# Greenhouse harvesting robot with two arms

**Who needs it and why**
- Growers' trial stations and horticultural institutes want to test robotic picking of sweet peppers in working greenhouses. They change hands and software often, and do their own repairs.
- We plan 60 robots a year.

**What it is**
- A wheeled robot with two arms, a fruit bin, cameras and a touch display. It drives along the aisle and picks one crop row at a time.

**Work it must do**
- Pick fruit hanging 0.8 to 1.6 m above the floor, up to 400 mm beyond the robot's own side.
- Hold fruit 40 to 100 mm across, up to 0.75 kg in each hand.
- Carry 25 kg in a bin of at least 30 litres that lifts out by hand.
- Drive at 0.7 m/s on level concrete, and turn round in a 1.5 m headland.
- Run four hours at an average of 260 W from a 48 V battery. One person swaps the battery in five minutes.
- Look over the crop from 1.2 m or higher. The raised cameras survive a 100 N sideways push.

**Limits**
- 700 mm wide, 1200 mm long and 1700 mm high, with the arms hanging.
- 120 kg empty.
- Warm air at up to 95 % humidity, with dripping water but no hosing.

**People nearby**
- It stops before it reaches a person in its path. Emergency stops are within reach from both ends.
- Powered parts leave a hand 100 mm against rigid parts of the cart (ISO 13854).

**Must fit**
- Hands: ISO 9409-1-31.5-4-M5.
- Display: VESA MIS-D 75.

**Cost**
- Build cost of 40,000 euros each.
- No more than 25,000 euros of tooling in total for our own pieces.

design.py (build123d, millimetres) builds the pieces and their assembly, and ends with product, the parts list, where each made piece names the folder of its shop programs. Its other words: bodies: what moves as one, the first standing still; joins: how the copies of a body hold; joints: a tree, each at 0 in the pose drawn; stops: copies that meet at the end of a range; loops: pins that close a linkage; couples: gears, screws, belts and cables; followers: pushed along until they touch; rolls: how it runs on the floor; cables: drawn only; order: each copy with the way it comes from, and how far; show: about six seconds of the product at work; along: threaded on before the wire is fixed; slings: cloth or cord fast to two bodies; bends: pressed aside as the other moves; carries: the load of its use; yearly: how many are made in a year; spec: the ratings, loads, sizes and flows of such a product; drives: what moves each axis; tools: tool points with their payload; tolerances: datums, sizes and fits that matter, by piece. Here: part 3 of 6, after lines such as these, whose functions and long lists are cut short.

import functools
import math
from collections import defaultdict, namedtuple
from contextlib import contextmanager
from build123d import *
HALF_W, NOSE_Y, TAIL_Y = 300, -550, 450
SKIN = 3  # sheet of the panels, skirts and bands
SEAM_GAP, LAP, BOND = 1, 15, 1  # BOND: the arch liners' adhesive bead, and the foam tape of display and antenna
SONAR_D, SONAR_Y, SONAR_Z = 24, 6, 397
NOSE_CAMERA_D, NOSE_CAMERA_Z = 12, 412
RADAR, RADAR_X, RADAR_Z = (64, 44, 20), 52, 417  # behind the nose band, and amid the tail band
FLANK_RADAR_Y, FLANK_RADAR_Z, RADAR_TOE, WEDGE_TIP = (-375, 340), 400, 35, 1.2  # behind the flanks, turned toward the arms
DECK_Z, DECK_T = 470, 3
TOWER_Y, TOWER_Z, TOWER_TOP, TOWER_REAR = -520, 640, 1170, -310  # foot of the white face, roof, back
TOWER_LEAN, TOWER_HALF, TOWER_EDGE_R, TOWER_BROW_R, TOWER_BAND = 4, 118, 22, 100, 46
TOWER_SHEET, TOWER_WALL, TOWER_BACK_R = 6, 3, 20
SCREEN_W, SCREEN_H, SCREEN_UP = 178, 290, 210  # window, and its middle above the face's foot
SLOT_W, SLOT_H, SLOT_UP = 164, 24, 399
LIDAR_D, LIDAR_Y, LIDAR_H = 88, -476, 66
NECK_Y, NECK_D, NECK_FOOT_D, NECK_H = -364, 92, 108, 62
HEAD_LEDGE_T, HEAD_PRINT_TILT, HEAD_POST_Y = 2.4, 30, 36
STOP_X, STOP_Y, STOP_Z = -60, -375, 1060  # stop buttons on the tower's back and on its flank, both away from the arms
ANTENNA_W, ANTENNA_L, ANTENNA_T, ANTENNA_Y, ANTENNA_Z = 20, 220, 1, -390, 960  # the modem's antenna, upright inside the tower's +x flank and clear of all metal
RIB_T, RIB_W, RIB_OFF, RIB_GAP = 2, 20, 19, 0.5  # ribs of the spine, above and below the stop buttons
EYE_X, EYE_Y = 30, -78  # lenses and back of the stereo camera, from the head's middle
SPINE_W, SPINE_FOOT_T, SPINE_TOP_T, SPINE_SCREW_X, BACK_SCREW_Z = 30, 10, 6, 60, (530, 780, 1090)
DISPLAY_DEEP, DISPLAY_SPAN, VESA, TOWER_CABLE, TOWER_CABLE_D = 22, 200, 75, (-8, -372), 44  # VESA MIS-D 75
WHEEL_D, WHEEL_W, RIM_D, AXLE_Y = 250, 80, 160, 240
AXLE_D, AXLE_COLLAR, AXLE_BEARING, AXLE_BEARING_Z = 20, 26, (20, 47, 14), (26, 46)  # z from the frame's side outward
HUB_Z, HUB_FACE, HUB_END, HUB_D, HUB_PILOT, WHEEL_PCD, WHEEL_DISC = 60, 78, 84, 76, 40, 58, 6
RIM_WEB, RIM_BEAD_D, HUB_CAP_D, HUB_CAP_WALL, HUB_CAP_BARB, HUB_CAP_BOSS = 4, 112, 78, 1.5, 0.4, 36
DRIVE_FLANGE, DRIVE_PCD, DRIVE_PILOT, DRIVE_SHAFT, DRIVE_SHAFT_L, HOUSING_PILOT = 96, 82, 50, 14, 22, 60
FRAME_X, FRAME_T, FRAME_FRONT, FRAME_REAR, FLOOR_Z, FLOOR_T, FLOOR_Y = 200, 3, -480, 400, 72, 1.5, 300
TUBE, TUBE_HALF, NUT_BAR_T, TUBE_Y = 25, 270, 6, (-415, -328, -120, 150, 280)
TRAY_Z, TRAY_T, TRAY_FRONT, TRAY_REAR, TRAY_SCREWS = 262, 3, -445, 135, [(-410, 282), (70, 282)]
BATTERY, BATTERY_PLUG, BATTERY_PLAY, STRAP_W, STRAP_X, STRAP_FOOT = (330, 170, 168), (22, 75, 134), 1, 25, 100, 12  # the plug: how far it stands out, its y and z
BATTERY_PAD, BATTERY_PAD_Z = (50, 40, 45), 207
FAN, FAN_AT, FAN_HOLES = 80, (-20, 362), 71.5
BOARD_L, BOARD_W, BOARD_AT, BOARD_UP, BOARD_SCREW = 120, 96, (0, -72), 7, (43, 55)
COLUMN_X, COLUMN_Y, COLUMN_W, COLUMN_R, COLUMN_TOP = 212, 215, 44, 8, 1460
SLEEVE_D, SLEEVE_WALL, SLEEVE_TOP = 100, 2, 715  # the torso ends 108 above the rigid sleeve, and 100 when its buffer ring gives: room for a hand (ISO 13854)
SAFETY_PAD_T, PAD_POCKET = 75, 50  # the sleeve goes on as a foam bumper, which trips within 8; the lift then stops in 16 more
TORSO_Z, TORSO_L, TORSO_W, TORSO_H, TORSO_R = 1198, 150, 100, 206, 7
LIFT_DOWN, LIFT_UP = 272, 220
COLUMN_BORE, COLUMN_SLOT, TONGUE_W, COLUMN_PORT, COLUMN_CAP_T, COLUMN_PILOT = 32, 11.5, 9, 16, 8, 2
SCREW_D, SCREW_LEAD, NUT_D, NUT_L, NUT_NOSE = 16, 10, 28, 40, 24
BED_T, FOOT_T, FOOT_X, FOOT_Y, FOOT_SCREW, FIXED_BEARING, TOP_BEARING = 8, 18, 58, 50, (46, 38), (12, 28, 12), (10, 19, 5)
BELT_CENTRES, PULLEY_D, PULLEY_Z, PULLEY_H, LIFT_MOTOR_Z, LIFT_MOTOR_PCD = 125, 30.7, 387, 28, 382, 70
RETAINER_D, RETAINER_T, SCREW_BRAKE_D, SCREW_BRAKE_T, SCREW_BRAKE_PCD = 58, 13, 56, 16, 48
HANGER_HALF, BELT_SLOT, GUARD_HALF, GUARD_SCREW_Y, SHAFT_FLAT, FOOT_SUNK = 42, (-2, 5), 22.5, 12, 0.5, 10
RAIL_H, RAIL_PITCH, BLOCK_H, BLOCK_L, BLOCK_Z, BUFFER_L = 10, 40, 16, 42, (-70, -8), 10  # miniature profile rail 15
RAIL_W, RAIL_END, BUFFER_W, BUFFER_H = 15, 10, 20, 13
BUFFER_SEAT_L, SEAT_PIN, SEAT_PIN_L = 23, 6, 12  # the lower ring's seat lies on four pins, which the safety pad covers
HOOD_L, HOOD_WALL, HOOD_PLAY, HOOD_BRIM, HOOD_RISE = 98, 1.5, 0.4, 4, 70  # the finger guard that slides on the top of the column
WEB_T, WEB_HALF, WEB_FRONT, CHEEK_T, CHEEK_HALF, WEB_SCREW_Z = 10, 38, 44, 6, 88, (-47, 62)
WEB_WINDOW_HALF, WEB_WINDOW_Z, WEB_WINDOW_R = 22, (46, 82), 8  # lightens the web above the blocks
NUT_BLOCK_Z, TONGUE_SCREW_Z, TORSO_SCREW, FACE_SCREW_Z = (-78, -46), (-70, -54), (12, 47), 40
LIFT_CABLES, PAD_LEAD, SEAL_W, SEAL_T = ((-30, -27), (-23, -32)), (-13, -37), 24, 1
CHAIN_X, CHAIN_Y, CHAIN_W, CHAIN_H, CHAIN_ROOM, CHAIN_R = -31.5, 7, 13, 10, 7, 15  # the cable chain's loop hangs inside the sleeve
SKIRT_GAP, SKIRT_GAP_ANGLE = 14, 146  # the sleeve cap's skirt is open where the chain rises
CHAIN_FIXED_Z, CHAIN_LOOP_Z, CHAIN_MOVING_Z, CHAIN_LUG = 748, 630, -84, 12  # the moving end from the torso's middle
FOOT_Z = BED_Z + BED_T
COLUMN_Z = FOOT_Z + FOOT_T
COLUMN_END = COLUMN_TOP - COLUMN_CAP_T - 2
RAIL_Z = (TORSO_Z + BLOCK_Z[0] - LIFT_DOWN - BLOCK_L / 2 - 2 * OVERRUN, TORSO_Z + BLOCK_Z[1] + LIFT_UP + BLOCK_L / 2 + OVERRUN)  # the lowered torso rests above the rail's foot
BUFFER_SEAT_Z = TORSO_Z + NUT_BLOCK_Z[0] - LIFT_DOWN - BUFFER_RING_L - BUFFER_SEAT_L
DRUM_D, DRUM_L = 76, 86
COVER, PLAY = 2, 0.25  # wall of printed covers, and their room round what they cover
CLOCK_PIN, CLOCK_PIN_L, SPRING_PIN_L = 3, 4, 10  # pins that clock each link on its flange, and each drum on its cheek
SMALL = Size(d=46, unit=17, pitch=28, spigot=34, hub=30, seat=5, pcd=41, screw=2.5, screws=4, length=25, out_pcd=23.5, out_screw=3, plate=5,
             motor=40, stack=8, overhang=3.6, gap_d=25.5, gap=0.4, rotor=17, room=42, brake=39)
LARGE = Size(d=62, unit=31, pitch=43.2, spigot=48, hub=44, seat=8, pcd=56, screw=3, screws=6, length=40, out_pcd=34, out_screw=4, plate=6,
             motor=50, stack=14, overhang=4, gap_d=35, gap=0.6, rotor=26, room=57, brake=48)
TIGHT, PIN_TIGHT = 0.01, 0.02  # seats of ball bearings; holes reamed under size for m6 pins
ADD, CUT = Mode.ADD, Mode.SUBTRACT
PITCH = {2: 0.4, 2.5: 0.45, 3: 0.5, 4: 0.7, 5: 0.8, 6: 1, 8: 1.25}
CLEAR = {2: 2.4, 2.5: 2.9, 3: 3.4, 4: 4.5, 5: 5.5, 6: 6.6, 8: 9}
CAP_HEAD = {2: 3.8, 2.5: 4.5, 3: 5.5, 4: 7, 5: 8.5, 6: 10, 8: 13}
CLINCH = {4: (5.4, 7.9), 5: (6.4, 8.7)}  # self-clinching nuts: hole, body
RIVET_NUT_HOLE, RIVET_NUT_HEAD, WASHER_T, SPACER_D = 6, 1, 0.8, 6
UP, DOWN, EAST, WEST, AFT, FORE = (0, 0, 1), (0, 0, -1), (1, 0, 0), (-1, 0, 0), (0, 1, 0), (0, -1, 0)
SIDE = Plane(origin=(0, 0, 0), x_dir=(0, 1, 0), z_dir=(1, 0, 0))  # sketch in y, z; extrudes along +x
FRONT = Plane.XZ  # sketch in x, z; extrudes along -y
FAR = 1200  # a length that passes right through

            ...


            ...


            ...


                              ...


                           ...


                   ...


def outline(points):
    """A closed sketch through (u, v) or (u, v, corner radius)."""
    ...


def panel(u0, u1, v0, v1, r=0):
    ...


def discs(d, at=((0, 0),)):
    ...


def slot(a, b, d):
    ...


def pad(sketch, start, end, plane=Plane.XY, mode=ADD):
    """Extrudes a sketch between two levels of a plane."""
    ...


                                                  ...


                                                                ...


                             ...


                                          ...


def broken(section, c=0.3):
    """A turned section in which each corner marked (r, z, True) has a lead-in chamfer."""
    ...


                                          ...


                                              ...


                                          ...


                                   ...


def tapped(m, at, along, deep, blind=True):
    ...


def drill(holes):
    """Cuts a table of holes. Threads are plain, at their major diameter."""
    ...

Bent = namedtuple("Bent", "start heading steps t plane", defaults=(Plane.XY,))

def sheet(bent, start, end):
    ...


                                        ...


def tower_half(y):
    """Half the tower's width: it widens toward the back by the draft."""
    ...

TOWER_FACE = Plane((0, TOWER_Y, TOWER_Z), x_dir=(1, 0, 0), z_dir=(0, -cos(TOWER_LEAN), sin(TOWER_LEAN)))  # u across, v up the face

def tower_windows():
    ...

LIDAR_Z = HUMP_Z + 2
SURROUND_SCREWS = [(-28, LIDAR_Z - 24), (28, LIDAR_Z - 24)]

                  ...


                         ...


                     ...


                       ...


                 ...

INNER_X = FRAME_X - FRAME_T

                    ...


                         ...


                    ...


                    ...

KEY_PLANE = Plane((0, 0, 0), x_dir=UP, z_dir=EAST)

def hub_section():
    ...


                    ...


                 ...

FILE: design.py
def make_hub():
    with BuildPart() as part:
        spin(hub_section())
        block(0, AXLE_D / 2 + 2.8, -3, 3, HUB_Z, HUB_END, mode=CUT)
        drill(hub_holes())
    return part.part


def make_key():
    with BuildPart() as part:
        pad(axle_keyseat(), AXLE_D / 2 - 3.5, AXLE_D / 2 + 2.5, KEY_PLANE)
    return part.part


def make_sleeve_ring(inner, outer, length):
    with BuildPart() as part:
        ring(inner, outer, 0, length)
    return part.part


def axle_spacer_section():
    bore, r, length = AXLE_D / 2 + 0.1, AXLE_COLLAR / 2 + 0.5, AXLE_BEARING_Z[1] - AXLE_BEARING_Z[0] - AXLE_BEARING[2]
    return broken([(bore, 0), (r, 0, 1), (r, length, 1), (bore, length, 1)])


def make_axle_spacer():
    with BuildPart() as part:
        spin(axle_spacer_section())
    return part.part


def make_gear_motor():
    z = -FRAME_T
    with BuildPart() as part:
        spin([(7.5, z + 3), (DRIVE_PILOT / 2, z + 3), (DRIVE_PILOT / 2, z), (DRIVE_FLANGE / 2, z), (DRIVE_FLANGE / 2, z - 8), (31, z - 8), (31, z - 62), (29, z - 62), (29, z - 132), (26, z - 132), (26, z - 172, 4), (0, z - 172), (0, z - 20), (7.5, z - 20)])
        rod(6, z - 8, z, drive_screws(), mode=CUT)
        block(-9, 9, 20, 38, z - 160, z - 140, 3)  # plug
    return part.part


def make_gear_motor_shaft():
    with BuildPart() as part:
        rod(DRIVE_SHAFT, -FRAME_T - 19.95, DRIVE_SHAFT_L)
        block(0, DRIVE_SHAFT / 2 + 2, -2.48, 2.48, 3, DRIVE_SHAFT_L - 3)  # its key
    return part.part


def make_tyre():
    r, z1 = WHEEL_D / 2, HALF_W - FRAME_X
    z0, mid = z1 - WHEEL_W, z1 - WHEEL_W / 2
    with BuildPart() as part:
        spin([(RIM_D / 2, z0 + 5), (r - 26, z0, 30), (r - 3, z0 + 3, 14), (r, mid - 14), (r, mid + 14), (r - 3, z1 - 3, 14), (r - 26, z1, 30), (RIM_D / 2, z1 - 5)])
        for z in (mid - 10, mid + 10):
            ring(WHEEL_D - 7, WHEEL_D + 2, z - 2, z + 2, CUT)
        for z in (z0 + 10, z1 - 10):  # tread
            with Locations((0, 0, z)), PolarLocations(r, 24, 7.5):
                Box(11, 5, 28, mode=CUT)
    return part.part


def hub_cap_seat():
    """The rim's collar from inside, with the groove that the hub cap snaps into."""
    r, z = HUB_CAP_D / 2, HUB_FACE + WHEEL_DISC
    return [(r, z), (r + HUB_CAP_BARB, z + 1.5), (r + HUB_CAP_BARB, z + 2), (r, z + 2.4)]


def make_rim():
    r, z1, face, web, bead = RIM_D / 2, HALF_W - FRAME_X - 4, HUB_FACE + WHEEL_DISC, HUB_FACE + RIM_WEB, RIM_BEAD_D / 2
    z0, collar = z1 - WHEEL_W + 8, HUB_CAP_D / 2
    with BuildPart() as part:
        spin([(HUB_PILOT / 2, HUB_FACE), (r - 3.5, HUB_FACE), (r - 3.5, z0), (r, z0), (r, z1), (r - 4, z1, 2), (r - 9, web, 4), (bead + 5, web), (bead, web + 5, 3), (bead - 5, web),
              (collar + 4, web), (collar + 2.5, face + 4), (collar, face + 4), *hub_cap_seat()[::-1], (HUB_PILOT / 2, face)])
        rod(CLEAR[6], HUB_FACE, z1, wheel_screws(), mode=CUT)
    return part.part


def make_hub_cap():
    r, z, t, boss = HUB_CAP_D / 2, HUB_FACE + WHEEL_DISC, HUB_CAP_WALL, HUB_CAP_BOSS / 2
    with BuildPart() as part:
        spin([*hub_cap_seat(), (r, z + 8, 3), (boss + 2, z + 8), (boss, z + 12, 2), (0, z + 12), (0, z + 12 - t), (boss - 1, z + 12 - t), (boss + 1, z + 8 - t), (r - t, z + 8 - t, 3 - t), (r - t, z)])
    return part.part


def make_bearing_ring(size, outer):
    """One ring of a sealed ball bearing; the outer one holds the balls."""
    bore, d, width = size
    r, mid = (bore + 0.32 * (d - bore)) / 2, width / 2
    race = [(r + 0.2, 0), (r + 0.2, mid - 0.75), (r - 0.55, mid), (r + 0.2, mid + 0.75), (r + 0.2, width)] if outer else [(r, 0), (r, mid - 0.6), (r - 0.6, mid), (r, mid + 0.6), (r, width)]
    seat = (d if outer else bore) / 2
    with BuildPart() as part:
        spin(broken([*race, (seat, width, 1), (seat, 0, 1)]))
    return part.part


# ======== Lift: x and y from the column's axis, z from the floor ========
def column_ports(): return corners(COLUMN_PORT, COLUMN_PORT)


def column_section():
    half = COLUMN_W / 2
    return panel(-half, half, -half, half, COLUMN_R) - discs(COLUMN_BORE) - discs(4.2, column_ports())


SLOT_FOOT = TORSO_Z - LIFT_DOWN + NUT_BLOCK_Z[0] - 6


def column_slot():
    """The nut block's tongue runs in it, and enters from the top; below it the section stays closed, stiff against twist."""
    return slot((0, SLOT_FOOT), (0, COLUMN_END + COLUMN_SLOT), COLUMN_SLOT)


def make_slot_seal():
    """Two lips close the slot; the tongue parts them where it stands, and their turned-out edges are left off"""
    low, high, half = *[TORSO_Z + z for z in NUT_BLOCK_Z], TONGUE_W / 2
    side = [(0.1, SLOT_FOOT - 12), (0.1, low - 12), (half, low - 1), (half, high + 1), (0.1, high + 12), (0.1, COLUMN_END + 1)]
    with BuildPart() as part:
        block(-SEAL_W / 2, SEAL_W / 2, COLUMN_W / 2, COLUMN_W / 2 + SEAL_T, SLOT_FOOT - 24, COLUMN_END)
        pad(outline([*side, *[(-x, z) for x, z in side[::-1]]]), -FAR, 0, FRONT, CUT)
    return part.part


CHAIN_TOP = TORSO_Z + CHAIN_MOVING_Z
def chain_way(grow): return panel(CHAIN_X - CHAIN_W / 2 - grow, CHAIN_X + CHAIN_W / 2 + grow, 0, CHAIN_Y + CHAIN_R + CHAIN_H / 2 + grow)


def chain_side(height):
    return Bent((CHAIN_Y - CHAIN_R - height / 2, CHAIN_FIXED_Z), -90, [CHAIN_FIXED_Z - CHAIN_LOOP_Z, (CHAIN_R + height / 2, 180), CHAIN_TOP - CHAIN_LOOP_Z], height, SIDE)


def make_cable_chain():
    """Its lug is screwed to the column. Its links are drawn as one duct"""
    x0, x1 = CHAIN_X - CHAIN_W / 2, CHAIN_X + CHAIN_W / 2
    with BuildPart() as duct:
        sheet(chain_side(CHAIN_ROOM), CHAIN_X - CHAIN_ROOM / 2, CHAIN_X + CHAIN_ROOM / 2)
    with BuildPart() as part:
        sheet(chain_side(CHAIN_H), x0, x1)
        add(duct.part, mode=CUT)
        block(x1, -COLUMN_W / 2, CHAIN_Y - CHAIN_R - CHAIN_H / 2, 5, CHAIN_FIXED_Z - CHAIN_LUG, CHAIN_FIXED_Z + CHAIN_LUG)
        rod(CLEAR[3], x1, 0, [(0, CHAIN_FIXED_Z + CHAIN_LUG / 2)], SIDE, CUT)
    return part.part


def make_chain_end():
    """The chain's last link, screwed to the torso's web."""
    x, y = CHAIN_X - CHAIN_W / 2, CHAIN_Y + CHAIN_R
    with BuildPart() as part:
        block(x, x + 3, y - CHAIN_H / 2, y + CHAIN_H / 2, CHAIN_TOP, CHAIN_TOP + CHAIN_LUG)
        rod(3, x, x + 3, [(y, CHAIN_TOP + CHAIN_LUG / 2)], SIDE, CUT)
    return part.part


def rail_screws(): return [RAIL_Z[0] + RAIL_END + k * RAIL_PITCH for k in range(int((RAIL_Z[1] - RAIL_Z[0] - 2 * RAIL_END) / RAIL_PITCH) + 1)]
def buffer_spots(): return [RAIL_Z[1] + BUFFER_L / 2]  # none at the rail's foot, where the torso's edge would shear past it
def seat_pins(): return [((-x * COLUMN_W / 2, -y * COLUMN_W / 2, BUFFER_SEAT_Z - SEAT_PIN / 2), (x, y, 0)) for x, y, _ in (EAST, AFT, WEST, FORE)]
SLEEVE_SCREW_Z = SLEEVE_TOP - 12


def column_holes():
    wall = (COLUMN_W - COLUMN_BORE) / 2 + 0.3
    ends = [{**tapped(5, (x, y, z), way, 12), "blind": True} for z, way in ((COLUMN_Z, UP), (COLUMN_END, DOWN)) for x, y in column_ports()]
    pins = [reamed(SEAT_PIN - PIN_TIGHT, at, inward, wall) for at, inward in seat_pins()]
    return [*ends, *pins, *[tapped(3, (-COLUMN_W / 2, 0, z), EAST, wall, False) for z in (*rail_screws(), *buffer_spots(), CHAIN_FIXED_Z + CHAIN_LUG / 2)], tapped(4, (0, -COLUMN_W / 2, SLEEVE_SCREW_Z), AFT, wall, False)]


def make_column():
    with BuildPart() as part:
        pad(column_section(), COLUMN_Z, COLUMN_END)
        pad(column_slot(), -COLUMN_W, 0, FRONT, CUT)
        drill(column_holes())
    return part.part


def lift_cable_way(): return slot(*LIFT_CABLES, 8)
def column_pilot(): return discs(COLUMN_BORE - 0.2)  # on foot and cap: it puts their bearings on the column's axis


def column_foot_holes():
    return [*[sunk(8, (x, y, COLUMN_Z), DOWN, FOOT_T, FOOT_SUNK) for x, y in corners(*FOOT_SCREW)], *[through(CLEAR[5], (x, y, COLUMN_Z), DOWN, FOOT_T) for x, y in column_ports()], through(22, (0, 0, COLUMN_Z + COLUMN_PILOT), DOWN, FOOT_T + COLUMN_PILOT)]


def make_column_foot():
    with BuildPart() as part:
        block(-FOOT_X, FOOT_X, -FOOT_Y, FOOT_Y, FOOT_Z, COLUMN_Z, 6)
        pad(column_pilot(), COLUMN_Z, COLUMN_Z + COLUMN_PILOT)
        rod(FIXED_BEARING[1] - TIGHT, FOOT_Z, FOOT_Z + FIXED_BEARING[2], mode=CUT)
        pad(lift_cable_way(), FOOT_Z, COLUMN_Z, mode=CUT)
        drill(column_foot_holes())
    return part.part


def brake_screws(): return circle_of(SCREW_BRAKE_PCD, 4)


def retainer_section():
    """z = 0 on the brake. It holds the fixed bearing in, and has room for the lock nut and its socket."""
    r, lip = RETAINER_D / 2, FIXED_BEARING[1] / 2 - 2
    return broken([(15, 0, 1), (r, 0, 1), (r, RETAINER_T, 1), (lip, RETAINER_T), (lip, RETAINER_T - 3), (15, RETAINER_T - 3)])


def retainer_holes():
    return [*[sunk(5, (x, y, 0), UP, RETAINER_T) for x, y in column_ports()], *[tapped(3, (x, y, 0), UP, 10) for x, y in brake_screws()]]


def make_bearing_retainer():
    with BuildPart() as part:
        spin(retainer_section())
        drill(retainer_holes())
    return part.part


def make_screw_brake():
    """On the ball screw itself, so that it holds the torso even without the belt."""
    with BuildPart() as part:
        ring(17, SCREW_BRAKE_D, 0, SCREW_BRAKE_T)
        ring(16, 39, SCREW_BRAKE_T - 4.7, SCREW_BRAKE_T - 1.8, CUT)
        rod(CLEAR[3], 0, SCREW_BRAKE_T, brake_screws(), mode=CUT)
    return part.part


def make_screw_brake_disc():
    with BuildPart() as part:  # it floats on the flat of the screw's journal
        rod(16, 5, SCREW_BRAKE_T)
        rod(38, SCREW_BRAKE_T - 4.5, SCREW_BRAKE_T - 2)
        pad(discs(10.06) & panel(-6, 5.03 - SHAFT_FLAT, -6, 6), 0, SCREW_BRAKE_T, mode=CUT)
    return part.part


def column_cap_holes(): return [through(CLEAR[5], (x, y, COLUMN_END), UP, COLUMN_CAP_T) for x, y in column_ports()]


def make_column_cap():
    half = COLUMN_W / 2
    with BuildPart() as part:
        block(-half, half, -half, half, COLUMN_END, COLUMN_END + COLUMN_CAP_T, COLUMN_R)
        pad(column_pilot(), COLUMN_END - COLUMN_PILOT, COLUMN_END)
        rod(TOP_BEARING[1] + 0.02, COLUMN_END - COLUMN_PILOT, COLUMN_END + TOP_BEARING[2] + 1, mode=CUT)  # this bearing floats
        drill(column_cap_holes())
    return part.part


LOCK_NUT_Z = FOOT_Z - 8
JOURNAL_Z = LOCK_NUT_Z - 3  # where the screw's thread for it begins


def make_ball_screw():
    shoulder = FOOT_Z + FIXED_BEARING[2]
    with BuildPart() as part:  # its groove is left plain
        spin([(0, PULLEY_Z), (5, PULLEY_Z), (5, JOURNAL_Z), (6, JOURNAL_Z), (6, shoulder), (SCREW_D / 2, shoulder), (SCREW_D / 2, COLUMN_END - 3), (6, COLUMN_END - 3), (6, COLUMN_END), (5, COLUMN_END), (5, COLUMN_END + 4), (0, COLUMN_END + 4)])
        block(5 - SHAFT_FLAT, 9, -5, 5, PULLEY_Z, JOURNAL_Z, mode=CUT)  # flat for the set screw and the brake
    return part.part


def make_lock_nut():
    with BuildPart() as part:
        spin([(6, LOCK_NUT_Z), (11, LOCK_NUT_Z), (11, FOOT_Z - 1), (8.3, FOOT_Z - 1), (8.3, FOOT_Z), (6, FOOT_Z)])
        with Locations((0, 0, LOCK_NUT_Z)), PolarLocations(11, 4):
            Box(4, 3, 16, mode=CUT)
    return part.part


def make_ball_nut():
    with BuildPart() as part:  # z from the torso's middle, as for all that rides with it
        z = NUT_BLOCK_Z[1]
        spin([(SCREW_D / 2 + 0.05, z - 12), (NUT_NOSE / 2, z - 12), (NUT_NOSE / 2, z), (NUT_D / 2, z), (NUT_D / 2, z + NUT_L), (SCREW_D / 2 + 0.05, z + NUT_L)])
    return part.part


def nut_block_bore(): return [dict(at=(0, 0, NUT_BLOCK_Z[1]), along=DOWN, d=NUT_NOSE - 1.5, depth=NUT_BLOCK_Z[1] - NUT_BLOCK_Z[0], blind=False, tap=NUT_NOSE, pitch=1.5, tap_depth=NUT_BLOCK_Z[1] - NUT_BLOCK_Z[0])]
def nut_block_holes(): return [tapped(4, (0, WEB_HALF, z), FORE, 9) for z in TONGUE_SCREW_Z]


def make_nut_block():
    with BuildSketch() as plan_view:
        Circle(COLUMN_BORE / 2 - 1)
        add(panel(-TONGUE_W / 2, TONGUE_W / 2, 0, WEB_HALF))
        fillet([v for v in plan_view.vertices() if 10 < v.Y < 20], 5.2)
    with BuildPart() as part:
        pad(plan_view.sketch, *NUT_BLOCK_Z)
        drill(nut_block_bore() + nut_block_holes())
    return part.part


def make_pulley(bore):
    r = PULLEY_D / 2
    with BuildPart() as part:  # HTD 5M, 20 teeth
        spin([(bore / 2, 0), (18, 0), (18, 1.5), (r, 1.5), (r, 18.5), (18, 18.5), (18, 20), (12, 20), (12, PULLEY_H), (bore / 2, PULLEY_H)])
        rod(3.1, 1.5, 18.5, circle_of(PULLEY_D - 1.2, 20), mode=CUT)
        rod(4, 0, 15, [(0, PULLEY_H - 4)], SIDE, CUT)
    return part.part


def make_belt():
    with BuildPart() as part:  # its teeth are left off
        pad(slot((0, 0), (-BELT_CENTRES, 0), PULLEY_D + 3.6) - slot((0, 0), (-BELT_CENTRES, 0), PULLEY_D + 0.04), 2.5, 17.5)
    return part.part


def make_lift_motor():
    with BuildPart() as part:  # z = 0 on its flange
        block(-30, 30, -30, 30, -110, 0, 5)
        rod(56, -135, -110)
        rod(50, 0, 3)
        block(-9, 9, -42, -30, -100, -80, 2)
        rod(15, -20, 3, mode=CUT)
        rod(5, -10, 0, lift_motor_screws(), mode=CUT)
    return part.part


def make_lift_motor_shaft():
    with BuildPart() as part:
        rod(14, -19, PULLEY_Z + PULLEY_H - LIFT_MOTOR_Z)
        block(7 - SHAFT_FLAT, 9, -7, 7, PULLEY_Z - LIFT_MOTOR_Z, FAR, mode=CUT)  # flat for the set screw
    return part.part


RAIL_PLANE = Plane((-COLUMN_W / 2, 0, 0), x_dir=UP, z_dir=WEST)  # u up the column, v across


def make_rail():
    with BuildPart() as part:
        pad(panel(*RAIL_Z, -RAIL_W / 2, RAIL_W / 2), 0, RAIL_H, RAIL_PLANE)
        for v in (-RAIL_W / 2, RAIL_W / 2):
            pad(panel(*RAIL_Z, v - 1.2, v + 1.2), 5.5, 8, RAIL_PLANE, CUT)
        rod(3.5, 0, RAIL_H, [(z, 0) for z in rail_screws()], RAIL_PLANE, CUT)
        rod(6, RAIL_H - 4.5, RAIL_H, [(z, 0) for z in rail_screws()], RAIL_PLANE, CUT)
    return part.part


def make_rail_block():
    with BuildPart() as part:
        pad(panel(-BLOCK_L / 2, BLOCK_L / 2, -16, 16), 4, BLOCK_H, RAIL_PLANE)
        pad(panel(-BLOCK_L, BLOCK_L, -6.35, 6.35), 0, RAIL_H + 0.3, RAIL_PLANE, CUT)
        for start, end in ((0, 5.55), (7.95, RAIL_H + 0.3)):
            pad(panel(-BLOCK_L, BLOCK_L, -7.55, 7.55), start, end, RAIL_PLANE, CUT)
        rod(3, BLOCK_H - 4, BLOCK_H, corners(10, 12.5), RAIL_PLANE, CUT)
    return part.part


def make_buffer():
    with BuildPart() as part:
        pad(panel(-BUFFER_L / 2, BUFFER_L / 2, -BUFFER_W / 2, BUFFER_W / 2), 0, BUFFER_H, RAIL_PLANE)
        rod(CLEAR[3], 0, BUFFER_H, plane=RAIL_PLANE, mode=CUT)
        rod(6, 5.5, BUFFER_H, plane=RAIL_PLANE, mode=CUT)
    return part.part


def buffer_plan(grow): return panel(-COLUMN_W / 2 - BUFFER_H - grow, 0, -BUFFER_W / 2 - grow, BUFFER_W / 2 + grow)


def hood_plan(grow):
    out = HOOD_PLAY + HOOD_WALL + grow
    x, y = COLUMN_W / 2 + out, COLUMN_W / 2 + SEAL_T + out
    return panel(-x, x, -y, y, COLUMN_R + out)


def make_column_hood():
    """It rests on the column's cap until the rising torso takes it along by its brim, so that the hole in the torso's top never opens. Its slot ends just over the upper buffer."""
    top, room = COLUMN_END + COLUMN_CAP_T, COLUMN_W / 2 + HOOD_PLAY
    over_buffer = RAIL_Z[1] + BUFFER_L + HOOD_PLAY
    with BuildPart() as part:
        pad(hood_plan(0), top - HOOD_L, COLUMN_TOP)
        chamfer(top_edges(part, k=0), 0.5)
        pad(buffer_plan(0), over_buffer, COLUMN_TOP)
        pad(hood_plan(HOOD_BRIM) + buffer_plan(HOOD_BRIM), COLUMN_TOP, COLUMN_TOP + 3)
        block(-room, room, -room, room, 0, top, COLUMN_R + HOOD_PLAY, CUT)
        block(-SEAL_W / 2 - HOOD_PLAY, SEAL_W / 2 + HOOD_PLAY, 0, room + SEAL_T, 0, top, mode=CUT)
        rod(10.4, top, top + 3.2, column_ports(), mode=CUT)
        for width, foot in ((RAIL_W, 0), (BUFFER_W, RAIL_Z[1] - HOOD_RISE)):
            block(-FAR, 0, -width / 2 - HOOD_PLAY, width / 2 + HOOD_PLAY, foot, over_buffer, mode=CUT)
    return part.part


def sleeve_holes(): return [through(CLEAR[4] + 0.5, (0, -SLEEVE_D / 2, SLEEVE_SCREW_Z), AFT, SLEEVE_WALL + 0.2)]


def make_sleeve():
    with BuildPart() as part:
        ring(SLEEVE_D - 2 * SLEEVE_WALL, SLEEVE_D, COLUMN_Z, SLEEVE_TOP - 3)
        drill(sleeve_holes())
    return part.part


def sleeve_opening():
    """The column, and beside it the rising strand of the cable chain."""
    half = COLUMN_W / 2 + 0.3
    return panel(-half, half, -half, half, COLUMN_R) + (chain_way(1.5) & panel(-FAR, 0, CHAIN_Y + CHAIN_R - CHAIN_H / 2 - 1.5, FAR))


def chain_room():
    """For the chain's loop and fixed end, and the feeds that rise to it."""
    return panel(CHAIN_X - CHAIN_W / 2 - 1.5, 4 - COLUMN_W / 2, LIFT_CABLES[1][1] - 5, CHAIN_Y + CHAIN_R + CHAIN_H / 2 + 1.5) & discs(SLEEVE_D - 11)

def make_sleeve_cap():
    r, half = SLEEVE_D / 2, COLUMN_W / 2 + 0.3
    with BuildPart() as part:
        spin([(0, SLEEVE_TOP), (r, SLEEVE_TOP), (r, SLEEVE_TOP - 3), (r - SLEEVE_WALL - 0.3, SLEEVE_TOP - 3), (r - SLEEVE_WALL - 0.3, SLEEVE_TOP - 20), (r - 5, SLEEVE_TOP - 20), (r - 5, SLEEVE_TOP - 3), (0, SLEEVE_TOP - 3)])
        block(-6, 6, 4 - r, -half, SLEEVE_TOP - 20, SLEEVE_TOP - 2)
        pad(sleeve_opening() + chain_room(), 0, FAR, mode=CUT)
        pad(slot(polar(r - 5, SKIRT_GAP_ANGLE), polar(r, SKIRT_GAP_ANGLE), SKIRT_GAP), 0, SLEEVE_TOP - 3, mode=CUT)
        block(-COLUMN_SLOT / 2, COLUMN_SLOT / 2, 0, WEB_HALF + 1, 0, FAR, mode=CUT)
        rod(4, 0, FAR, [PAD_LEAD], mode=CUT)  # the safety pad's lead
        rod(CLEAR[4] + 0.5, 0, FAR, [(0, SLEEVE_SCREW_Z)], FRONT, CUT)
    return part.part


def make_safety_pad():
    with BuildPart() as part:
        rod(SLEEVE_D, SLEEVE_TOP, SLEEVE_TOP + SAFETY_PAD_T)
        fillet(top_edges(part), 1)
        pad(chain_room(), SLEEVE_TOP, SLEEVE_TOP + PAD_POCKET, mode=CUT)
        pad(sleeve_opening(), 0, FAR, mode=CUT)
        block(-COLUMN_SLOT / 2, COLUMN_SLOT / 2, 0, WEB_HALF + 1, 0, FAR, mode=CUT)
    return part.part


# ======== Torso: a box of two webs and two cheeks round the column ========
WEB_X = (-COLUMN_W / 2 - BLOCK_H - WEB_T, WEB_FRONT)  # each web's inboard face
def block_screws(): return [(z + u, v) for z in BLOCK_Z for u, v in corners(10, 12.5)]


def chain_screw(): return CHAIN_MOVING_Z + CHAIN_LUG / 2, CHAIN_Y + CHAIN_R


def web_holes():
    return [*[sunk(3, (0, v, z), EAST, WEB_T) for z, v in (*block_screws(), chain_screw())], *[tapped(3, (0, 0, z), EAST, WEB_T, False) for z in (-FACE_SCREW_Z, FACE_SCREW_Z)]]


def web_edge_holes(): return [tapped(5, (WEB_T / 2, s * WEB_HALF, z), (0, -s, 0), 11) for s in (-1, 1) for z in WEB_SCREW_Z]
def web_window(): return panel(-WEB_WINDOW_HALF, WEB_WINDOW_HALF, *WEB_WINDOW_Z, WEB_WINDOW_R)


def make_web():
    with BuildPart() as part:
        block(0, WEB_T, -WEB_HALF, WEB_HALF, -CHEEK_HALF, CHEEK_HALF)
        pad(web_window(), 0, WEB_T, SIDE, CUT)
        drill(web_holes() + web_edge_holes())
    return part.part


def cheek_holes():
    """The cheek is drawn flat: x outboard, y up."""
    clear = [(5, [(x + WEB_T / 2, z) for x in WEB_X for z in WEB_SCREW_Z]), (4, drum_screws(LARGE) + [(0, z) for z in TONGUE_SCREW_Z])]
    pins = [through(CLOCK_PIN, (0, u, CHEEK_T), DOWN, CHEEK_T) for u, _ in drum_pins()]
    return [*pins, *[through(CLEAR[m], (*p, CHEEK_T), DOWN, CHEEK_T) for m, spots in clear for p in spots], *[tapped(3, (TORSO_SCREW[0], s * TORSO_SCREW[1], CHEEK_T), DOWN, CHEEK_T, False) for s in (-1, 1)]]


def make_cheek():
    with BuildPart() as part:
        block(WEB_X[0], WEB_X[1] + WEB_T, -CHEEK_HALF, CHEEK_HALF, 0, CHEEK_T, 4)
        rod(50, 0, CHEEK_T, mode=CUT)
        drill(cheek_holes())
    return part.part


def torso_window(inset): return panel(inset + TORSO_R - TORSO_W / 2, TORSO_W / 2 - TORSO_R - inset, inset + TORSO_R - TORSO_H / 2, TORSO_H / 2 - TORSO_R - inset, 3)


def make_torso_cover(rear=True):
    """The rear half lets the cable chain in; the front one is drawn turned over."""
    spots, half = [(TORSO_SCREW[0], s * TORSO_SCREW[1]) for s in (-1, 1)], COLUMN_W / 2 + 1.5
    with BuildPart() as room:
        Box(TORSO_L - 2 * COVER, TORSO_W - 2 * COVER, TORSO_H - 2 * COVER)
        fillet(room.edges(), TORSO_R - COVER)
    with BuildPart() as part:
        Box(TORSO_L, TORSO_W, TORSO_H)
        fillet(part.edges(), TORSO_R)
        add(room.part, mode=CUT)
        block(-FAR, FAR, -FAR, PLAY, -FAR, FAR, mode=CUT)
        rod(9, 1 - TORSO_W / 2, -WEB_HALF - CHEEK_T, spots, FRONT)
        rod(CLEAR[3] + 0.2, -FAR, 0, spots, FRONT, CUT)
        rod(DRUM_D + 1, -FAR, 0, plane=FRONT, mode=CUT)
        pad(torso_window(0), 0, FAR, SIDE, CUT)
        block(-half, half, -half, half, -FAR, FAR, COLUMN_R, CUT)
        pad(buffer_plan(1.5), -FAR, FAR, mode=CUT)
        pad(hood_plan(1), 0, FAR if rear else -FAR, mode=CUT)
        if rear:
            pad(chain_way(1) + panel(CHAIN_X, 0, 0, half), -FAR, 0, mode=CUT)  # one opening with the column's
    return part.part


def make_torso_face():
    spots, foot = [(0, -FACE_SCREW_Z), (0, FACE_SCREW_Z)], WEB_FRONT + WEB_T
    with BuildPart() as part:
        pad(torso_window(PLAY), TORSO_L / 2 - 2.5, TORSO_L / 2, SIDE)
        rod(12, foot, TORSO_L / 2 - 1, spots, SIDE)
        rod(6.4, foot + 4, FAR, spots, SIDE, CUT)
        rod(CLEAR[3], 0, FAR, spots, SIDE, CUT)
    return part.part


# ======== Tower spine: a weldment that carries lidar, display and head ========
SPINE_BACK = TOWER_REAR - SKIN - RIVET_NUT_HEAD
SPINE_FRONT = SPINE_BACK - SPINE_W
SPINE_Z = (DECK_Z + SPINE_FOOT_T, TOWER_TOP - TOWER_WALL - SPINE_TOP_T)
def spine_holes(): return [through(RIVET_NUT_HOLE, (0, SPINE_W / 2, z), FORE, 2) for z in BACK_SCREW_Z]
def spine_foot_holes(): return [through(CLEAR[5] + 0.5, (x, y, SPINE_FOOT_T), DOWN, SPINE_FOOT_T) for x, y in spine_screws()]
def spine_top_holes(): return [through(CLEAR[3] + 0.2, (x, NECK_Y + y, SPINE_TOP_T), DOWN, SPINE_TOP_T) for x, y in drum_screws(SMALL)]


def make_spine():
    half = SPINE_W / 2
    with BuildPart() as part:
        pad(panel(-half, half, -half, half, 3) - panel(2 - half, half - 2, 2 - half, half - 2, 1), *SPINE_Z)
        drill(spine_holes())
    return part.part


def make_spine_foot():
    with BuildPart() as part:
        block(-SPINE_SCREW_X - 13, SPINE_SCREW_X + 13, TUBE_Y[0] - 13, SPINE_BACK - 0.4, 0, SPINE_FOOT_T, 6)
        rod(TOWER_CABLE_D, 0, SPINE_FOOT_T, [TOWER_CABLE], mode=CUT)
        drill(spine_foot_holes())
        rod(12, 0, SPINE_FOOT_T, [(0, SPINE_BACK - SPINE_W / 2)], mode=CUT)  # drains the tube
    return part.part


def make_spine_top():
    with BuildPart() as part:
        block(-36, 36, NECK_Y - 25, SPINE_BACK - 0.4, 0, SPINE_TOP_T, 4)
        rod(25, 0, SPINE_TOP_T, [(-9, NECK_Y)], mode=CUT)
        drill(spine_top_holes())
    return part.part


def make_button_rib():
    """Backs the tower's flank and back wall at the stop buttons, and leads a blow on either into the spine."""
    flank = lambda y: TOWER_WALL + 0.5 + SKIN + RIB_GAP - tower_half(y)
    back, front, tip = TOWER_REAR - SKIN - RIB_GAP, SPINE_FRONT + 3, STOP_Y - RIB_W
    with BuildPart() as part:
        pad(outline([(-SPINE_W / 2, front), (-SPINE_W / 2, back), (flank(back), back, TOWER_BACK_R - SKIN), (flank(tip), tip, 4), (flank(tip) + RIB_W, tip, 4), (flank(front) + 1.5 * RIB_W, front, 12)]), -RIB_T / 2, RIB_T / 2)
    return part.part


LIDAR_SHELF = Bent((SPINE_FRONT, LIDAR_Z), 180, [SPINE_FRONT - LIDAR_Y - SKIN - 6, (6, 90), 28], 3, SIDE)
def lidar_screws(): return [(-22, LIDAR_Y + 26), (22, LIDAR_Y + 26)]
def lidar_shelf_holes(): return [clinched(4, (x, LIDAR_Y + SKIN, z), AFT, 3) for x, z in SURROUND_SCREWS]


def make_lidar_shelf():
    with BuildPart() as part:
        sheet(LIDAR_SHELF, -40, 40)
        rod(CLEAR[4], 0, FAR, lidar_screws(), mode=CUT)
        rod(36, LIDAR_Z - 4, FAR, [(TOWER_CABLE[0], TOWER_CABLE[1] - 4)], mode=CUT)
        drill(lidar_shelf_holes())
    return part.part


DISPLAY_BACK = TOWER_FACE.offset(-TOWER_WALL - DISPLAY_DEEP)
def vesa_screws(): return [(x, SCREEN_UP + y) for x, y in corners(VESA / 2, VESA / 2)]


def round_display():
    _, y, z = DISPLAY_BACK.from_local_coords((0, SCREEN_UP + DISPLAY_SPAN / 2, 0))
    _, low, _ = DISPLAY_BACK.from_local_coords((0, SCREEN_UP - DISPLAY_SPAN / 2, 0))
    upper, lower = 5 * tan((90 - TOWER_LEAN) / 2), 5 * tan((90 + TOWER_LEAN) / 2)
    return Bent((SPINE_FRONT, z), 180, [SPINE_FRONT - y - upper, (5, 90 - TOWER_LEAN), DISPLAY_SPAN - upper - lower, (5, 90 + TOWER_LEAN), SPINE_FRONT - low - lower], 2, SIDE)


DISPLAY_BRACKET = round_display()


def make_display_bracket():
    with BuildPart() as part:
        sheet(DISPLAY_BRACKET, -48, 48)
        for s in (-1, 1):  # the arms narrow to the spine, and cables pass beside them
            pad(outline([(s * 48, SPINE_FRONT - 100), (s * 12, SPINE_FRONT - 20), (s * 12, SPINE_FRONT), (s * 48, SPINE_FRONT)]), 0, FAR, mode=CUT)
        rod(CLEAR[4] + 1, -3, 0, vesa_screws(), DISPLAY_BACK, CUT)
        rod(48, -3, 0, [(0, SCREEN_UP + v) for v in (-62, 0, 62)], DISPLAY_BACK, CUT)
    return part.part


def round_camera(lean=38):
    """z = 0 on the head's floor."""
    upper, lower, knee, top = 6 * tan(lean / 2), 6 * tan(45 - lean / 2), -18 - head_floor(), 16 - head_floor()
    return Bent((EYE_Y, top), -90, [top - knee - upper, (6, lean), knee / cos(lean) - upper - lower, (6, 90 - lean), HEAD_POST_Y - 6 - EYE_Y - knee * tan(lean) - lower, (6, 90), -head_floor()], 2, SIDE)


CAMERA_BRACKET = round_camera()
def stereo_screws(): return [(x, -head_floor() - 3) for x in (-14, 14)]
def camera_bracket_holes(): return [clinched(4, (0, HEAD_POST_Y, -head_floor() - 3), FORE, 2)]


def make_camera_bracket():
    with BuildPart() as part:
        sheet(CAMERA_BRACKET, -22, 22)
        for s in (-1, 1):  # the rear leg is narrow, and a key passes it to the camera's screws
            pad(outline([(s * 23, 16), (s * 9, 50), (s * 9, FAR), (s * 23, FAR)]), -FAR, 0, FRONT, CUT)
        drill(camera_bracket_holes())
        rod(15, 0, 2, mode=CUT)
        rod(CLEAR[3] + 0.2, 0, 2, [*output_screws(SMALL), clock_pin(SMALL)], mode=CUT)
        rod(CLEAR[3] + 0.2, 0, FAR, stereo_screws(), FRONT, CUT)
    return part.part


# ======== Bought electrics, drawn to their outside ========
def make_stereo_camera():
    with BuildPart() as part:  # about the head's middle
        pad(panel(-46, 46, -13, 13, 12), -EYE_Y, 22 - EYE_Y, FRONT)
        rod(11, 22 - EYE_Y, 31 - EYE_Y, [(-EYE_X, 0), (EYE_X, 0)], FRONT)
        rod(3, -EYE_Y, 6 - EYE_Y, [(x, 0) for x, _ in stereo_screws()], FRONT, CUT)
    return part.part


def display_frame(): return panel(-SCREEN_W / 2 - 6, SCREEN_W / 2 + 6, SCREEN_UP - SCREEN_H / 2 - 10, SCREEN_UP + SCREEN_H / 2 + 10, 6)


def make_display_tape():
    with BuildPart() as part:
        pad(display_frame() - tower_windows(), -TOWER_WALL - BOND, -TOWER_WALL)
    return part.part


def make_display():
    with BuildPart() as part:  # in the tower face's u and v
        pad(display_frame(), -TOWER_WALL - DISPLAY_DEEP, -TOWER_WALL - BOND)
        block(0.6 - SCREEN_W / 2, SCREEN_W / 2 - 0.6, SCREEN_UP - SCREEN_H / 2 + 0.6, SCREEN_UP + SCREEN_H / 2 - 0.6, -TOWER_WALL - 1, -0.5, 4.6)
        rod(4, -TOWER_WALL - DISPLAY_DEEP, -TOWER_WALL - DISPLAY_DEEP + 8, vesa_screws(), mode=CUT)
    return part.part


def make_depth_camera():
    with BuildPart() as part:
        block(-SLOT_W / 2 - 6, SLOT_W / 2 + 6, SLOT_UP - 18, SLOT_UP + 18, -TOWER_WALL - 28, -TOWER_WALL - 0.1, 10)
        pad(slot((SLOT_H / 2 - SLOT_W / 2, SLOT_UP), (SLOT_W / 2 - SLOT_H / 2, SLOT_UP), SLOT_H - 1.2), -TOWER_WALL - 1, -0.5)
    return part.part


def make_lidar():
    r = LIDAR_D / 2
    with BuildPart() as part:
        spin([(0, 0), (r, 0), (r, 16), (r - 2, 17), (r - 2, LIDAR_H - 12), (r - 1, LIDAR_H - 11), (r - 1, LIDAR_H, 3), (0, LIDAR_H)])
        rod(4, 0, 8, [(x, y - LIDAR_Y) for x, y in lidar_screws()], mode=CUT)
    return part.part


def make_sonar():
    with BuildPart() as part:  # z = 0 on the panel's outside, as for all that sit in a panel
        spin([(0, 1), (10, 1), (10, 2), (15, 2, 1), (15, 0), (SONAR_D / 2, 0), (SONAR_D / 2, -22), (0, -22)])
    return part.part


def make_nose_camera():
    with BuildPart() as part:
        rod(NOSE_CAMERA_D, -SKIN - 1, 1)
        block(-16, 16, -16, 16, -SKIN - 18, -SKIN - 0.1, 3)
    return part.part


def make_radar():
    with BuildPart() as part:  # z = 0 on the inside of the band that it looks through
        block(-RADAR[0] / 2, RADAR[0] / 2, -RADAR[1] / 2, RADAR[1] / 2, -RADAR[2], -0.1, 5)
    return part.part


RADAR_SEAT = Plane((0, 0, -WEDGE_TIP - RADAR[0] / 2 * sin(RADAR_TOE)), x_dir=(cos(RADAR_TOE), 0, sin(RADAR_TOE)), z_dir=(-sin(RADAR_TOE), 0, cos(RADAR_TOE)))


def make_radar_wedge():
    x, y = RADAR[0] / 2 * cos(RADAR_TOE), RADAR[1] / 2
    with BuildPart() as part:  # z = 0 on the inside of the flank; the radar looks out between its cheeks, toward -x
        pad(outline([(-x, -WEDGE_TIP - RADAR[0] * sin(RADAR_TOE)), (x, -WEDGE_TIP), (x, 0), (-x, 0)]), -y, y, FRONT)
        block(-FAR, x - 10, 5 - y, y - 5, -FAR, FAR, mode=CUT)
    return part.part


def antenna_plan(): return panel(-ANTENNA_W / 2, ANTENNA_W / 2, -ANTENNA_L / 2, ANTENNA_L / 2, 2)


def make_antenna_tape():
    with BuildPart() as part:  # z = 0 on the wall that it sticks to
        pad(antenna_plan(), -BOND, 0)
    return part.part


def make_antenna():
    with BuildPart() as part:
        pad(antenna_plan(), -BOND - ANTENNA_T, -BOND)
    return part.part


def make_panel_unit(kind):
    """Stop button, push button, isolator or capped charging socket for a 22 mm hole."""
    heads = {"stop": [(14.75, 11), (9, 11), (9, 20), (20, 20), (20, 30, 3), (0, 34)], "isolator": [(14.75, 4), (8, 4), (8, 10, 2), (0, 10)],
             "socket": [(14.75, 4), (13, 4), (13, 9, 2), (0, 9)], "button": [(14.75, 0.8), (11, 2), (8, 2), (8, 1.5), (0, 1.5)]}
    with BuildPart() as part:
        spin([(0, -40), (10.5, -40), (10.5, -14), (11, -14), (11, 0), (14.75, 0), *heads[kind]])
    return part.part


def make_panel_nut():
    with BuildPart() as part:
        with BuildSketch():
            RegularPolygon(13.5, 6, major_radius=False)
            Circle(11, mode=CUT)
        extrude(amount=-3)
    return part.part


def make_battery():
    (out, y, z), end = BATTERY_PLUG, -BATTERY[0] / 2
    with BuildPart() as part:
        block(end, -end, -BATTERY[1] / 2, BATTERY[1] / 2, 0, BATTERY[2], 10)
        block(end - out, end, y - 36, y, z - 20, z + 20)  # plug and handle face the door
        pad(panel(end - 28, end + 10, -56, 56, 10) - panel(end - 21, end + 10, -48, 48, 4), z - 62, z - 44)
    return part.part


def round_battery():
    half, top = BATTERY[1] / 2 + BATTERY_PLAY, BATTERY[2] + 2 * BATTERY_PLAY
    return Bent((-half - 5 - STRAP_FOOT, 0), 0, [STRAP_FOOT, (5, 90), top - 8, (3, -90), 2 * half - 6, (3, -90), top - 8, (5, 90), STRAP_FOOT], 2, SIDE)


BATTERY_STRAP = round_battery()


def make_battery_pad():
    w, h, free = BATTERY_PAD
    with BuildPart() as part:  # one at each end of the battery; the door squeezes them by a quarter
        block(-w / 2, w / 2, -h / 2, h / 2, 0, free)
    return part.part


def make_battery_strap():
    """A hoop on the floor, through which the battery slides."""
    with BuildPart() as part:
        sheet(BATTERY_STRAP, -STRAP_W / 2, STRAP_W / 2)
    return part.part


# Units on the tray: width, length, height, cooling fins, and where each copy stands
UNITS = {"Vision computer": (96, 112, 56, 7, [(0, -362)]), "5G modem": (70, 90, 24, 0, [(-125, -362)]), "Motion controller": (80, 104, 28, 0, [(125, -362)]),
         "Servo driver": (80, 104, 32, 6, [(-125, -218), (125, -218), (125, 66)]), "Converter 12 V": (60, 96, 30, 5, [(0, -218)]), "Converter 24 V": (92, 110, 40, 7, [(-133, -72)]),
         "Safety relay": (68, 90, 70, 0, [(135, -72)]), "Contactor": (42, 44, 56, 0, [(-150, 66), (-92, 66), (-58, -200), (58, -200)]), "Main fuse": (26, 60, 28, 0, [(-30, 66)]),
         "Electronic fuse": (40, 76, 26, 0, [(12, 66)]), "Fuse block": (40, 76, 26, 0, [(58, 66)]), "Charge fuse": (22, 60, 24, 0, [(-57, 66)]), "Precharge relay": (30, 70, 30, 0, [(-68, -72)]),
         "Shunt regulator": (40, 90, 32, 3, [(75, -72)])}
def unit_screws(name): return [(0, s * (UNITS[name][1] / 2 + 6)) for s in (-1, 1)]


def make_unit(name):
    w, length, h, fins, _ = UNITS[name]
    with BuildPart() as part:
        block(-w / 2, w / 2, -length / 2, length / 2, 0, h, 4)
        block(-w / 2 + 4, w / 2 - 4, -length / 2 - 12, length / 2 + 12, 0, 2, 3)
        for k in range(fins):
            x = (k - (fins - 1) / 2) * (w - 12) / fins
            block(x - 3, x + 3, 26 - length / 2, length, h - 8, h, mode=CUT)
        block(4 - w / 2, w / 2 - 4, 4 - length / 2, 20 - length / 2, h, h + 8)  # row of keyed sockets
        rod(CLEAR[4], 0, 2, unit_screws(name), mode=CUT)
    return part.part


TRAY = Bent((0.3 - INNER_X, TRAY_Z + 32), -90, [25, (7, 90), 2 * (INNER_X - 7.3), (7, 90), 25], TRAY_T, FRONT)
TRAY_TOP = TRAY_Z + TRAY_T
def board_screws(): return [(BOARD_AT[0] + x, BOARD_AT[1] + y) for x, y in corners(*BOARD_SCREW)]


def tray_holes():
    units = [clinched(4, (x + u, y + v, TRAY_TOP), DOWN, TRAY_T) for name, unit in UNITS.items() for x, y in unit[4] for u, v in unit_screws(name)]
    return [*units, *[through(4.2, (x, y, TRAY_TOP), DOWN, TRAY_T) for x, y in board_screws()], *[clinched(5, (s * (INNER_X - 0.3), y, z), (-s, 0, 0), TRAY_T) for s in (-1, 1) for y, z in TRAY_SCREWS]]


def make_tray():
    with BuildPart() as part:
        sheet(TRAY, -TRAY_REAR, -TRAY_FRONT)
        for x in (-60, 60):  # cables to the front drives
            block(x - 11, x + 11, -300, -250, 0, FAR, 10, CUT)
        drill(tray_holes())
    return part.part


def make_power_board():
    with BuildPart() as part:
        block(-BOARD_W / 2, BOARD_W / 2, -BOARD_L / 2, BOARD_L / 2, 0, 1.6)
        rod(3.2, 0, 1.6, corners(*BOARD_SCREW), mode=CUT)
    return part.part


def make_fan():
    with BuildPart() as part:
        block(-FAN / 2, FAN / 2, -FAN / 2, FAN / 2, 0, 15, 4)
        ring(32, FAN - 4, 0, 15, CUT)
        with Locations((0, 0, 8)), PolarLocations(26, 7):
            Box(26, 13, 1.2, rotation=(35, 0, 0))
        for d in (40, 54, 68):  # wire guard
            ring(d - 2, d + 2, 13.5, 15)
        with Locations((0, 0, 14.25)), PolarLocations(27, 4):
            Box(24, 2, 1.5)
        rod(CLEAR[4], 0, 15, corners(FAN_HOLES / 2, FAN_HOLES / 2), mode=CUT)
    return part.part


def make_cable_bush():
    with BuildPart() as part:  # z = 0 under its collar; its barbed ribs are drawn as a plain skin
        spin([(5, -4.8), (7.54, -4.8), (7.54, 0), (8.6, 0), (8.6, 0.8), (5, 0.8, 0.7)])
    return part.part


def make_clinch_nut(m):
    with BuildPart() as part:  # z = 0 on the sheet's far face
        ring(m, CLINCH[m][0], -0.9, 0)
        ring(m, CLINCH[m][1], 0, 2)
    return part.part


def make_rivet_nut():
    r = RIVET_NUT_HOLE / 2
    with BuildPart() as part:  # M4; the collar that folds up behind the wall is left off
        spin([(2, -10), (r, -10), (r, 0), (4.5, 0), (4.5, RIVET_NUT_HEAD), (2.35, RIVET_NUT_HEAD), (2.35, -5.5), (2, -5.5)])
    return part.part


def make_pin(d, length):
    with BuildPart() as part:
        spin(broken([(0, 0), (d / 2, 0, 1), (d / 2, length, 1), (0, length)]))
    return part.part


def make_spring_pin():
    with BuildPart() as part:
        spin(broken([(0.9, 0), (CLOCK_PIN / 2, 0, 1), (CLOCK_PIN / 2, SPRING_PIN_L, 1), (0.9, SPRING_PIN_L)]))
        block(0, CLOCK_PIN, -0.18, 0.18, 0, SPRING_PIN_L, mode=CUT)
    return part.part


def make_screw(standard, m, length):
    """Origin under the head, shank toward -z."""
    r, key = m / 2, {2: 1.5, 2.5: 2, 2.9: 2, 3: 2.5, 4: 3, 5: 4, 6: 5, 8: 6}[m]
    heads = {"ISO4762": lambda: [(CAP_HEAD[m] / 2, 0), (CAP_HEAD[m] / 2, 0.9 * m), (CAP_HEAD[m] / 2 - 0.1 * m, m), (0, m)], "ISO4026": lambda: [(0, 0)],
             "ISO7380": lambda: [(0.95 * m, 0), (0.95 * m, 0.1 * m), (0.75 * m, 0.35 * m), (0.4 * m, 0.55 * m), (0, 0.55 * m)], "TAPPING": lambda: [(2.75, 0), (2.75, 1.2), (1.8, 2.4), (0, 2.4)]}
    head = heads[standard]()
    tip = [(0.3, -length), (r, 0.8 * m - length)] if standard == "TAPPING" else [(0.78 * r, -length), (r, 0.12 * m - length)]
    with BuildPart() as part:
        spin([(0, -length), *tip, (r, 0), *head])
        with BuildSketch(Plane.XY.offset(head[-1][1])):
            RegularPolygon((key if standard == "ISO4762" else 0.62 * m if standard != "ISO4026" else 0.5 * m) / 2, 6, major_radius=False)
        extrude(amount=-0.4 * m, mode=CUT)
    return part.part


# ======== Pieces ========
ALU, SHEET_ALU, STEEL = "aluminium 6061-T6", "aluminium 5052-H32", "mild steel S235"
WHITE, BLACK, DARK, WHITE_PAINT, BLACK_PAINT, FRAME_PAINT = "#f4f4f2 plastic", "#141416 plastic", "#2c2d30 plastic", "#f4f4f2 paint", "#18181a paint", "#3a3c40 paint"
SIZES = {"Small": SMALL, "Large": LARGE}
def both(*names): return [f"{size} {name}" for name in names for size in SIZES]


MADE = [
    ("ASA", WHITE, ["Front panel", "Door panel", "Rear panel", "Deck shell", "Tower face"]),
    ("ASA", DARK, ["Front skirt", "Rear skirt", "Side skirt", "Arch liner", "Tower back", "Lidar surround"]),
    ("acrylic", "#060608 plastic", ["Nose band", "Tail band"]),
    ("HDPE", "#222224 plastic", ["Bin"]),
    ("acetal (POM)", BLACK, ["Bin peg"]),
    ("PA12", WHITE_PAINT, ["Head crown", "Head chin", "Torso cover", "Front torso cover", "Large actuator cap", "Front shoulder cover", "Rear shoulder cover", "Upper arm cover", "Upper arm inner cover", "Forearm cover", "Wrist cover", "Cross cover"]),
    ("PA12", BLACK_PAINT, ["Torso face", "Sleeve cap", "Belt guard", "Neck", "Visor", "Head back", "Small actuator cap", "Shoulder actuator cap", "Neck actuator cap", "Gripper cuff", "Column hood"]),
    ("PA12", "#d8d8d4 plastic", ["Radar wedge"]),
    ("foam", "black rubber", both("cap gasket")),
    (STEEL, FRAME_PAINT, ["Floor", "Battery strap", "Cross rib", "Side plate", "Door side plate", "Cross tube", "Nut bar", "End bracket", "Panel bracket", "Lift bed", "Motor hanger", "Hanger end",
                          "Spine", "Spine foot", "Spine top", "Lidar shelf", "Display bracket", "Button rib"]),
    ("structural steel S355", FRAME_PAINT, ["Bumper bar", "Tail bumper bar"]),
    ("steel C45", "zinc steel", ["Axle", "Hub", "Axle spacer"]),
    ("stainless steel 303", "stainless steel", both("rotor shaft")),
    ("stainless steel 304", "stainless steel", both("cable tube")),
    (SHEET_ALU, FRAME_PAINT, ["Deck", "Hatch", "Battery door", "Door bracket"]),
    (SHEET_ALU, "aluminium", ["Tray", "Camera bracket"]),
    ("aluminium 6063-T6", BLACK_PAINT, ["Column", "Sleeve"]),
    (ALU, "aluminium", ["Axle housing", "Column foot", "Bearing retainer", "Nut block", "Torso web", "Torso cheek", "Neck mount", "Head cup", *both("bearing plate")]),
    (ALU, BLACK_PAINT, ["Column cap", "Tool adapter", "Palm", "Yoke", "Knuckle", "Small motor housing"]),
    (ALU, WHITE_PAINT, ["Shoulder drum", "Large motor housing", "Front shoulder bracket", "Rear shoulder bracket", "Upper arm", "Wrist flange", "Finger"]),
    ("aluminium 7075-T6", WHITE_PAINT, ["Forearm", "Cross bracket"]),
    ("FR4", "green plastic", ["Joint driver board", "Power board"])]
PIECES = {name: {"folder": name.lower().replace(" ", "_"), "material": material, "finish": finish} for material, finish, names in MADE for name in names}


def thread(d, at, along, deep, male=False, pitch=None):
    return {"male": male, "d": d, "pitch": pitch or PITCH[d], "from": list(at), "to": list(Vector(at) + Vector(along) * deep)}


def threads(holes): return [thread(h["tap"], h["at"], h["along"], h["tap_depth"]) for h in holes]


def buy(sold_as, parts, material="steel", finish="steel"):
    """A unit as sold; parts gives the grams of each of its pieces, with its threads or finish if it has its own."""
    for name, entry in parts.items():
        grams, more = entry if isinstance(entry, tuple) else (entry, {})
        PIECES[name] = {"bought": sold_as, "material": material, "finish": finish, "grams": grams, **more}
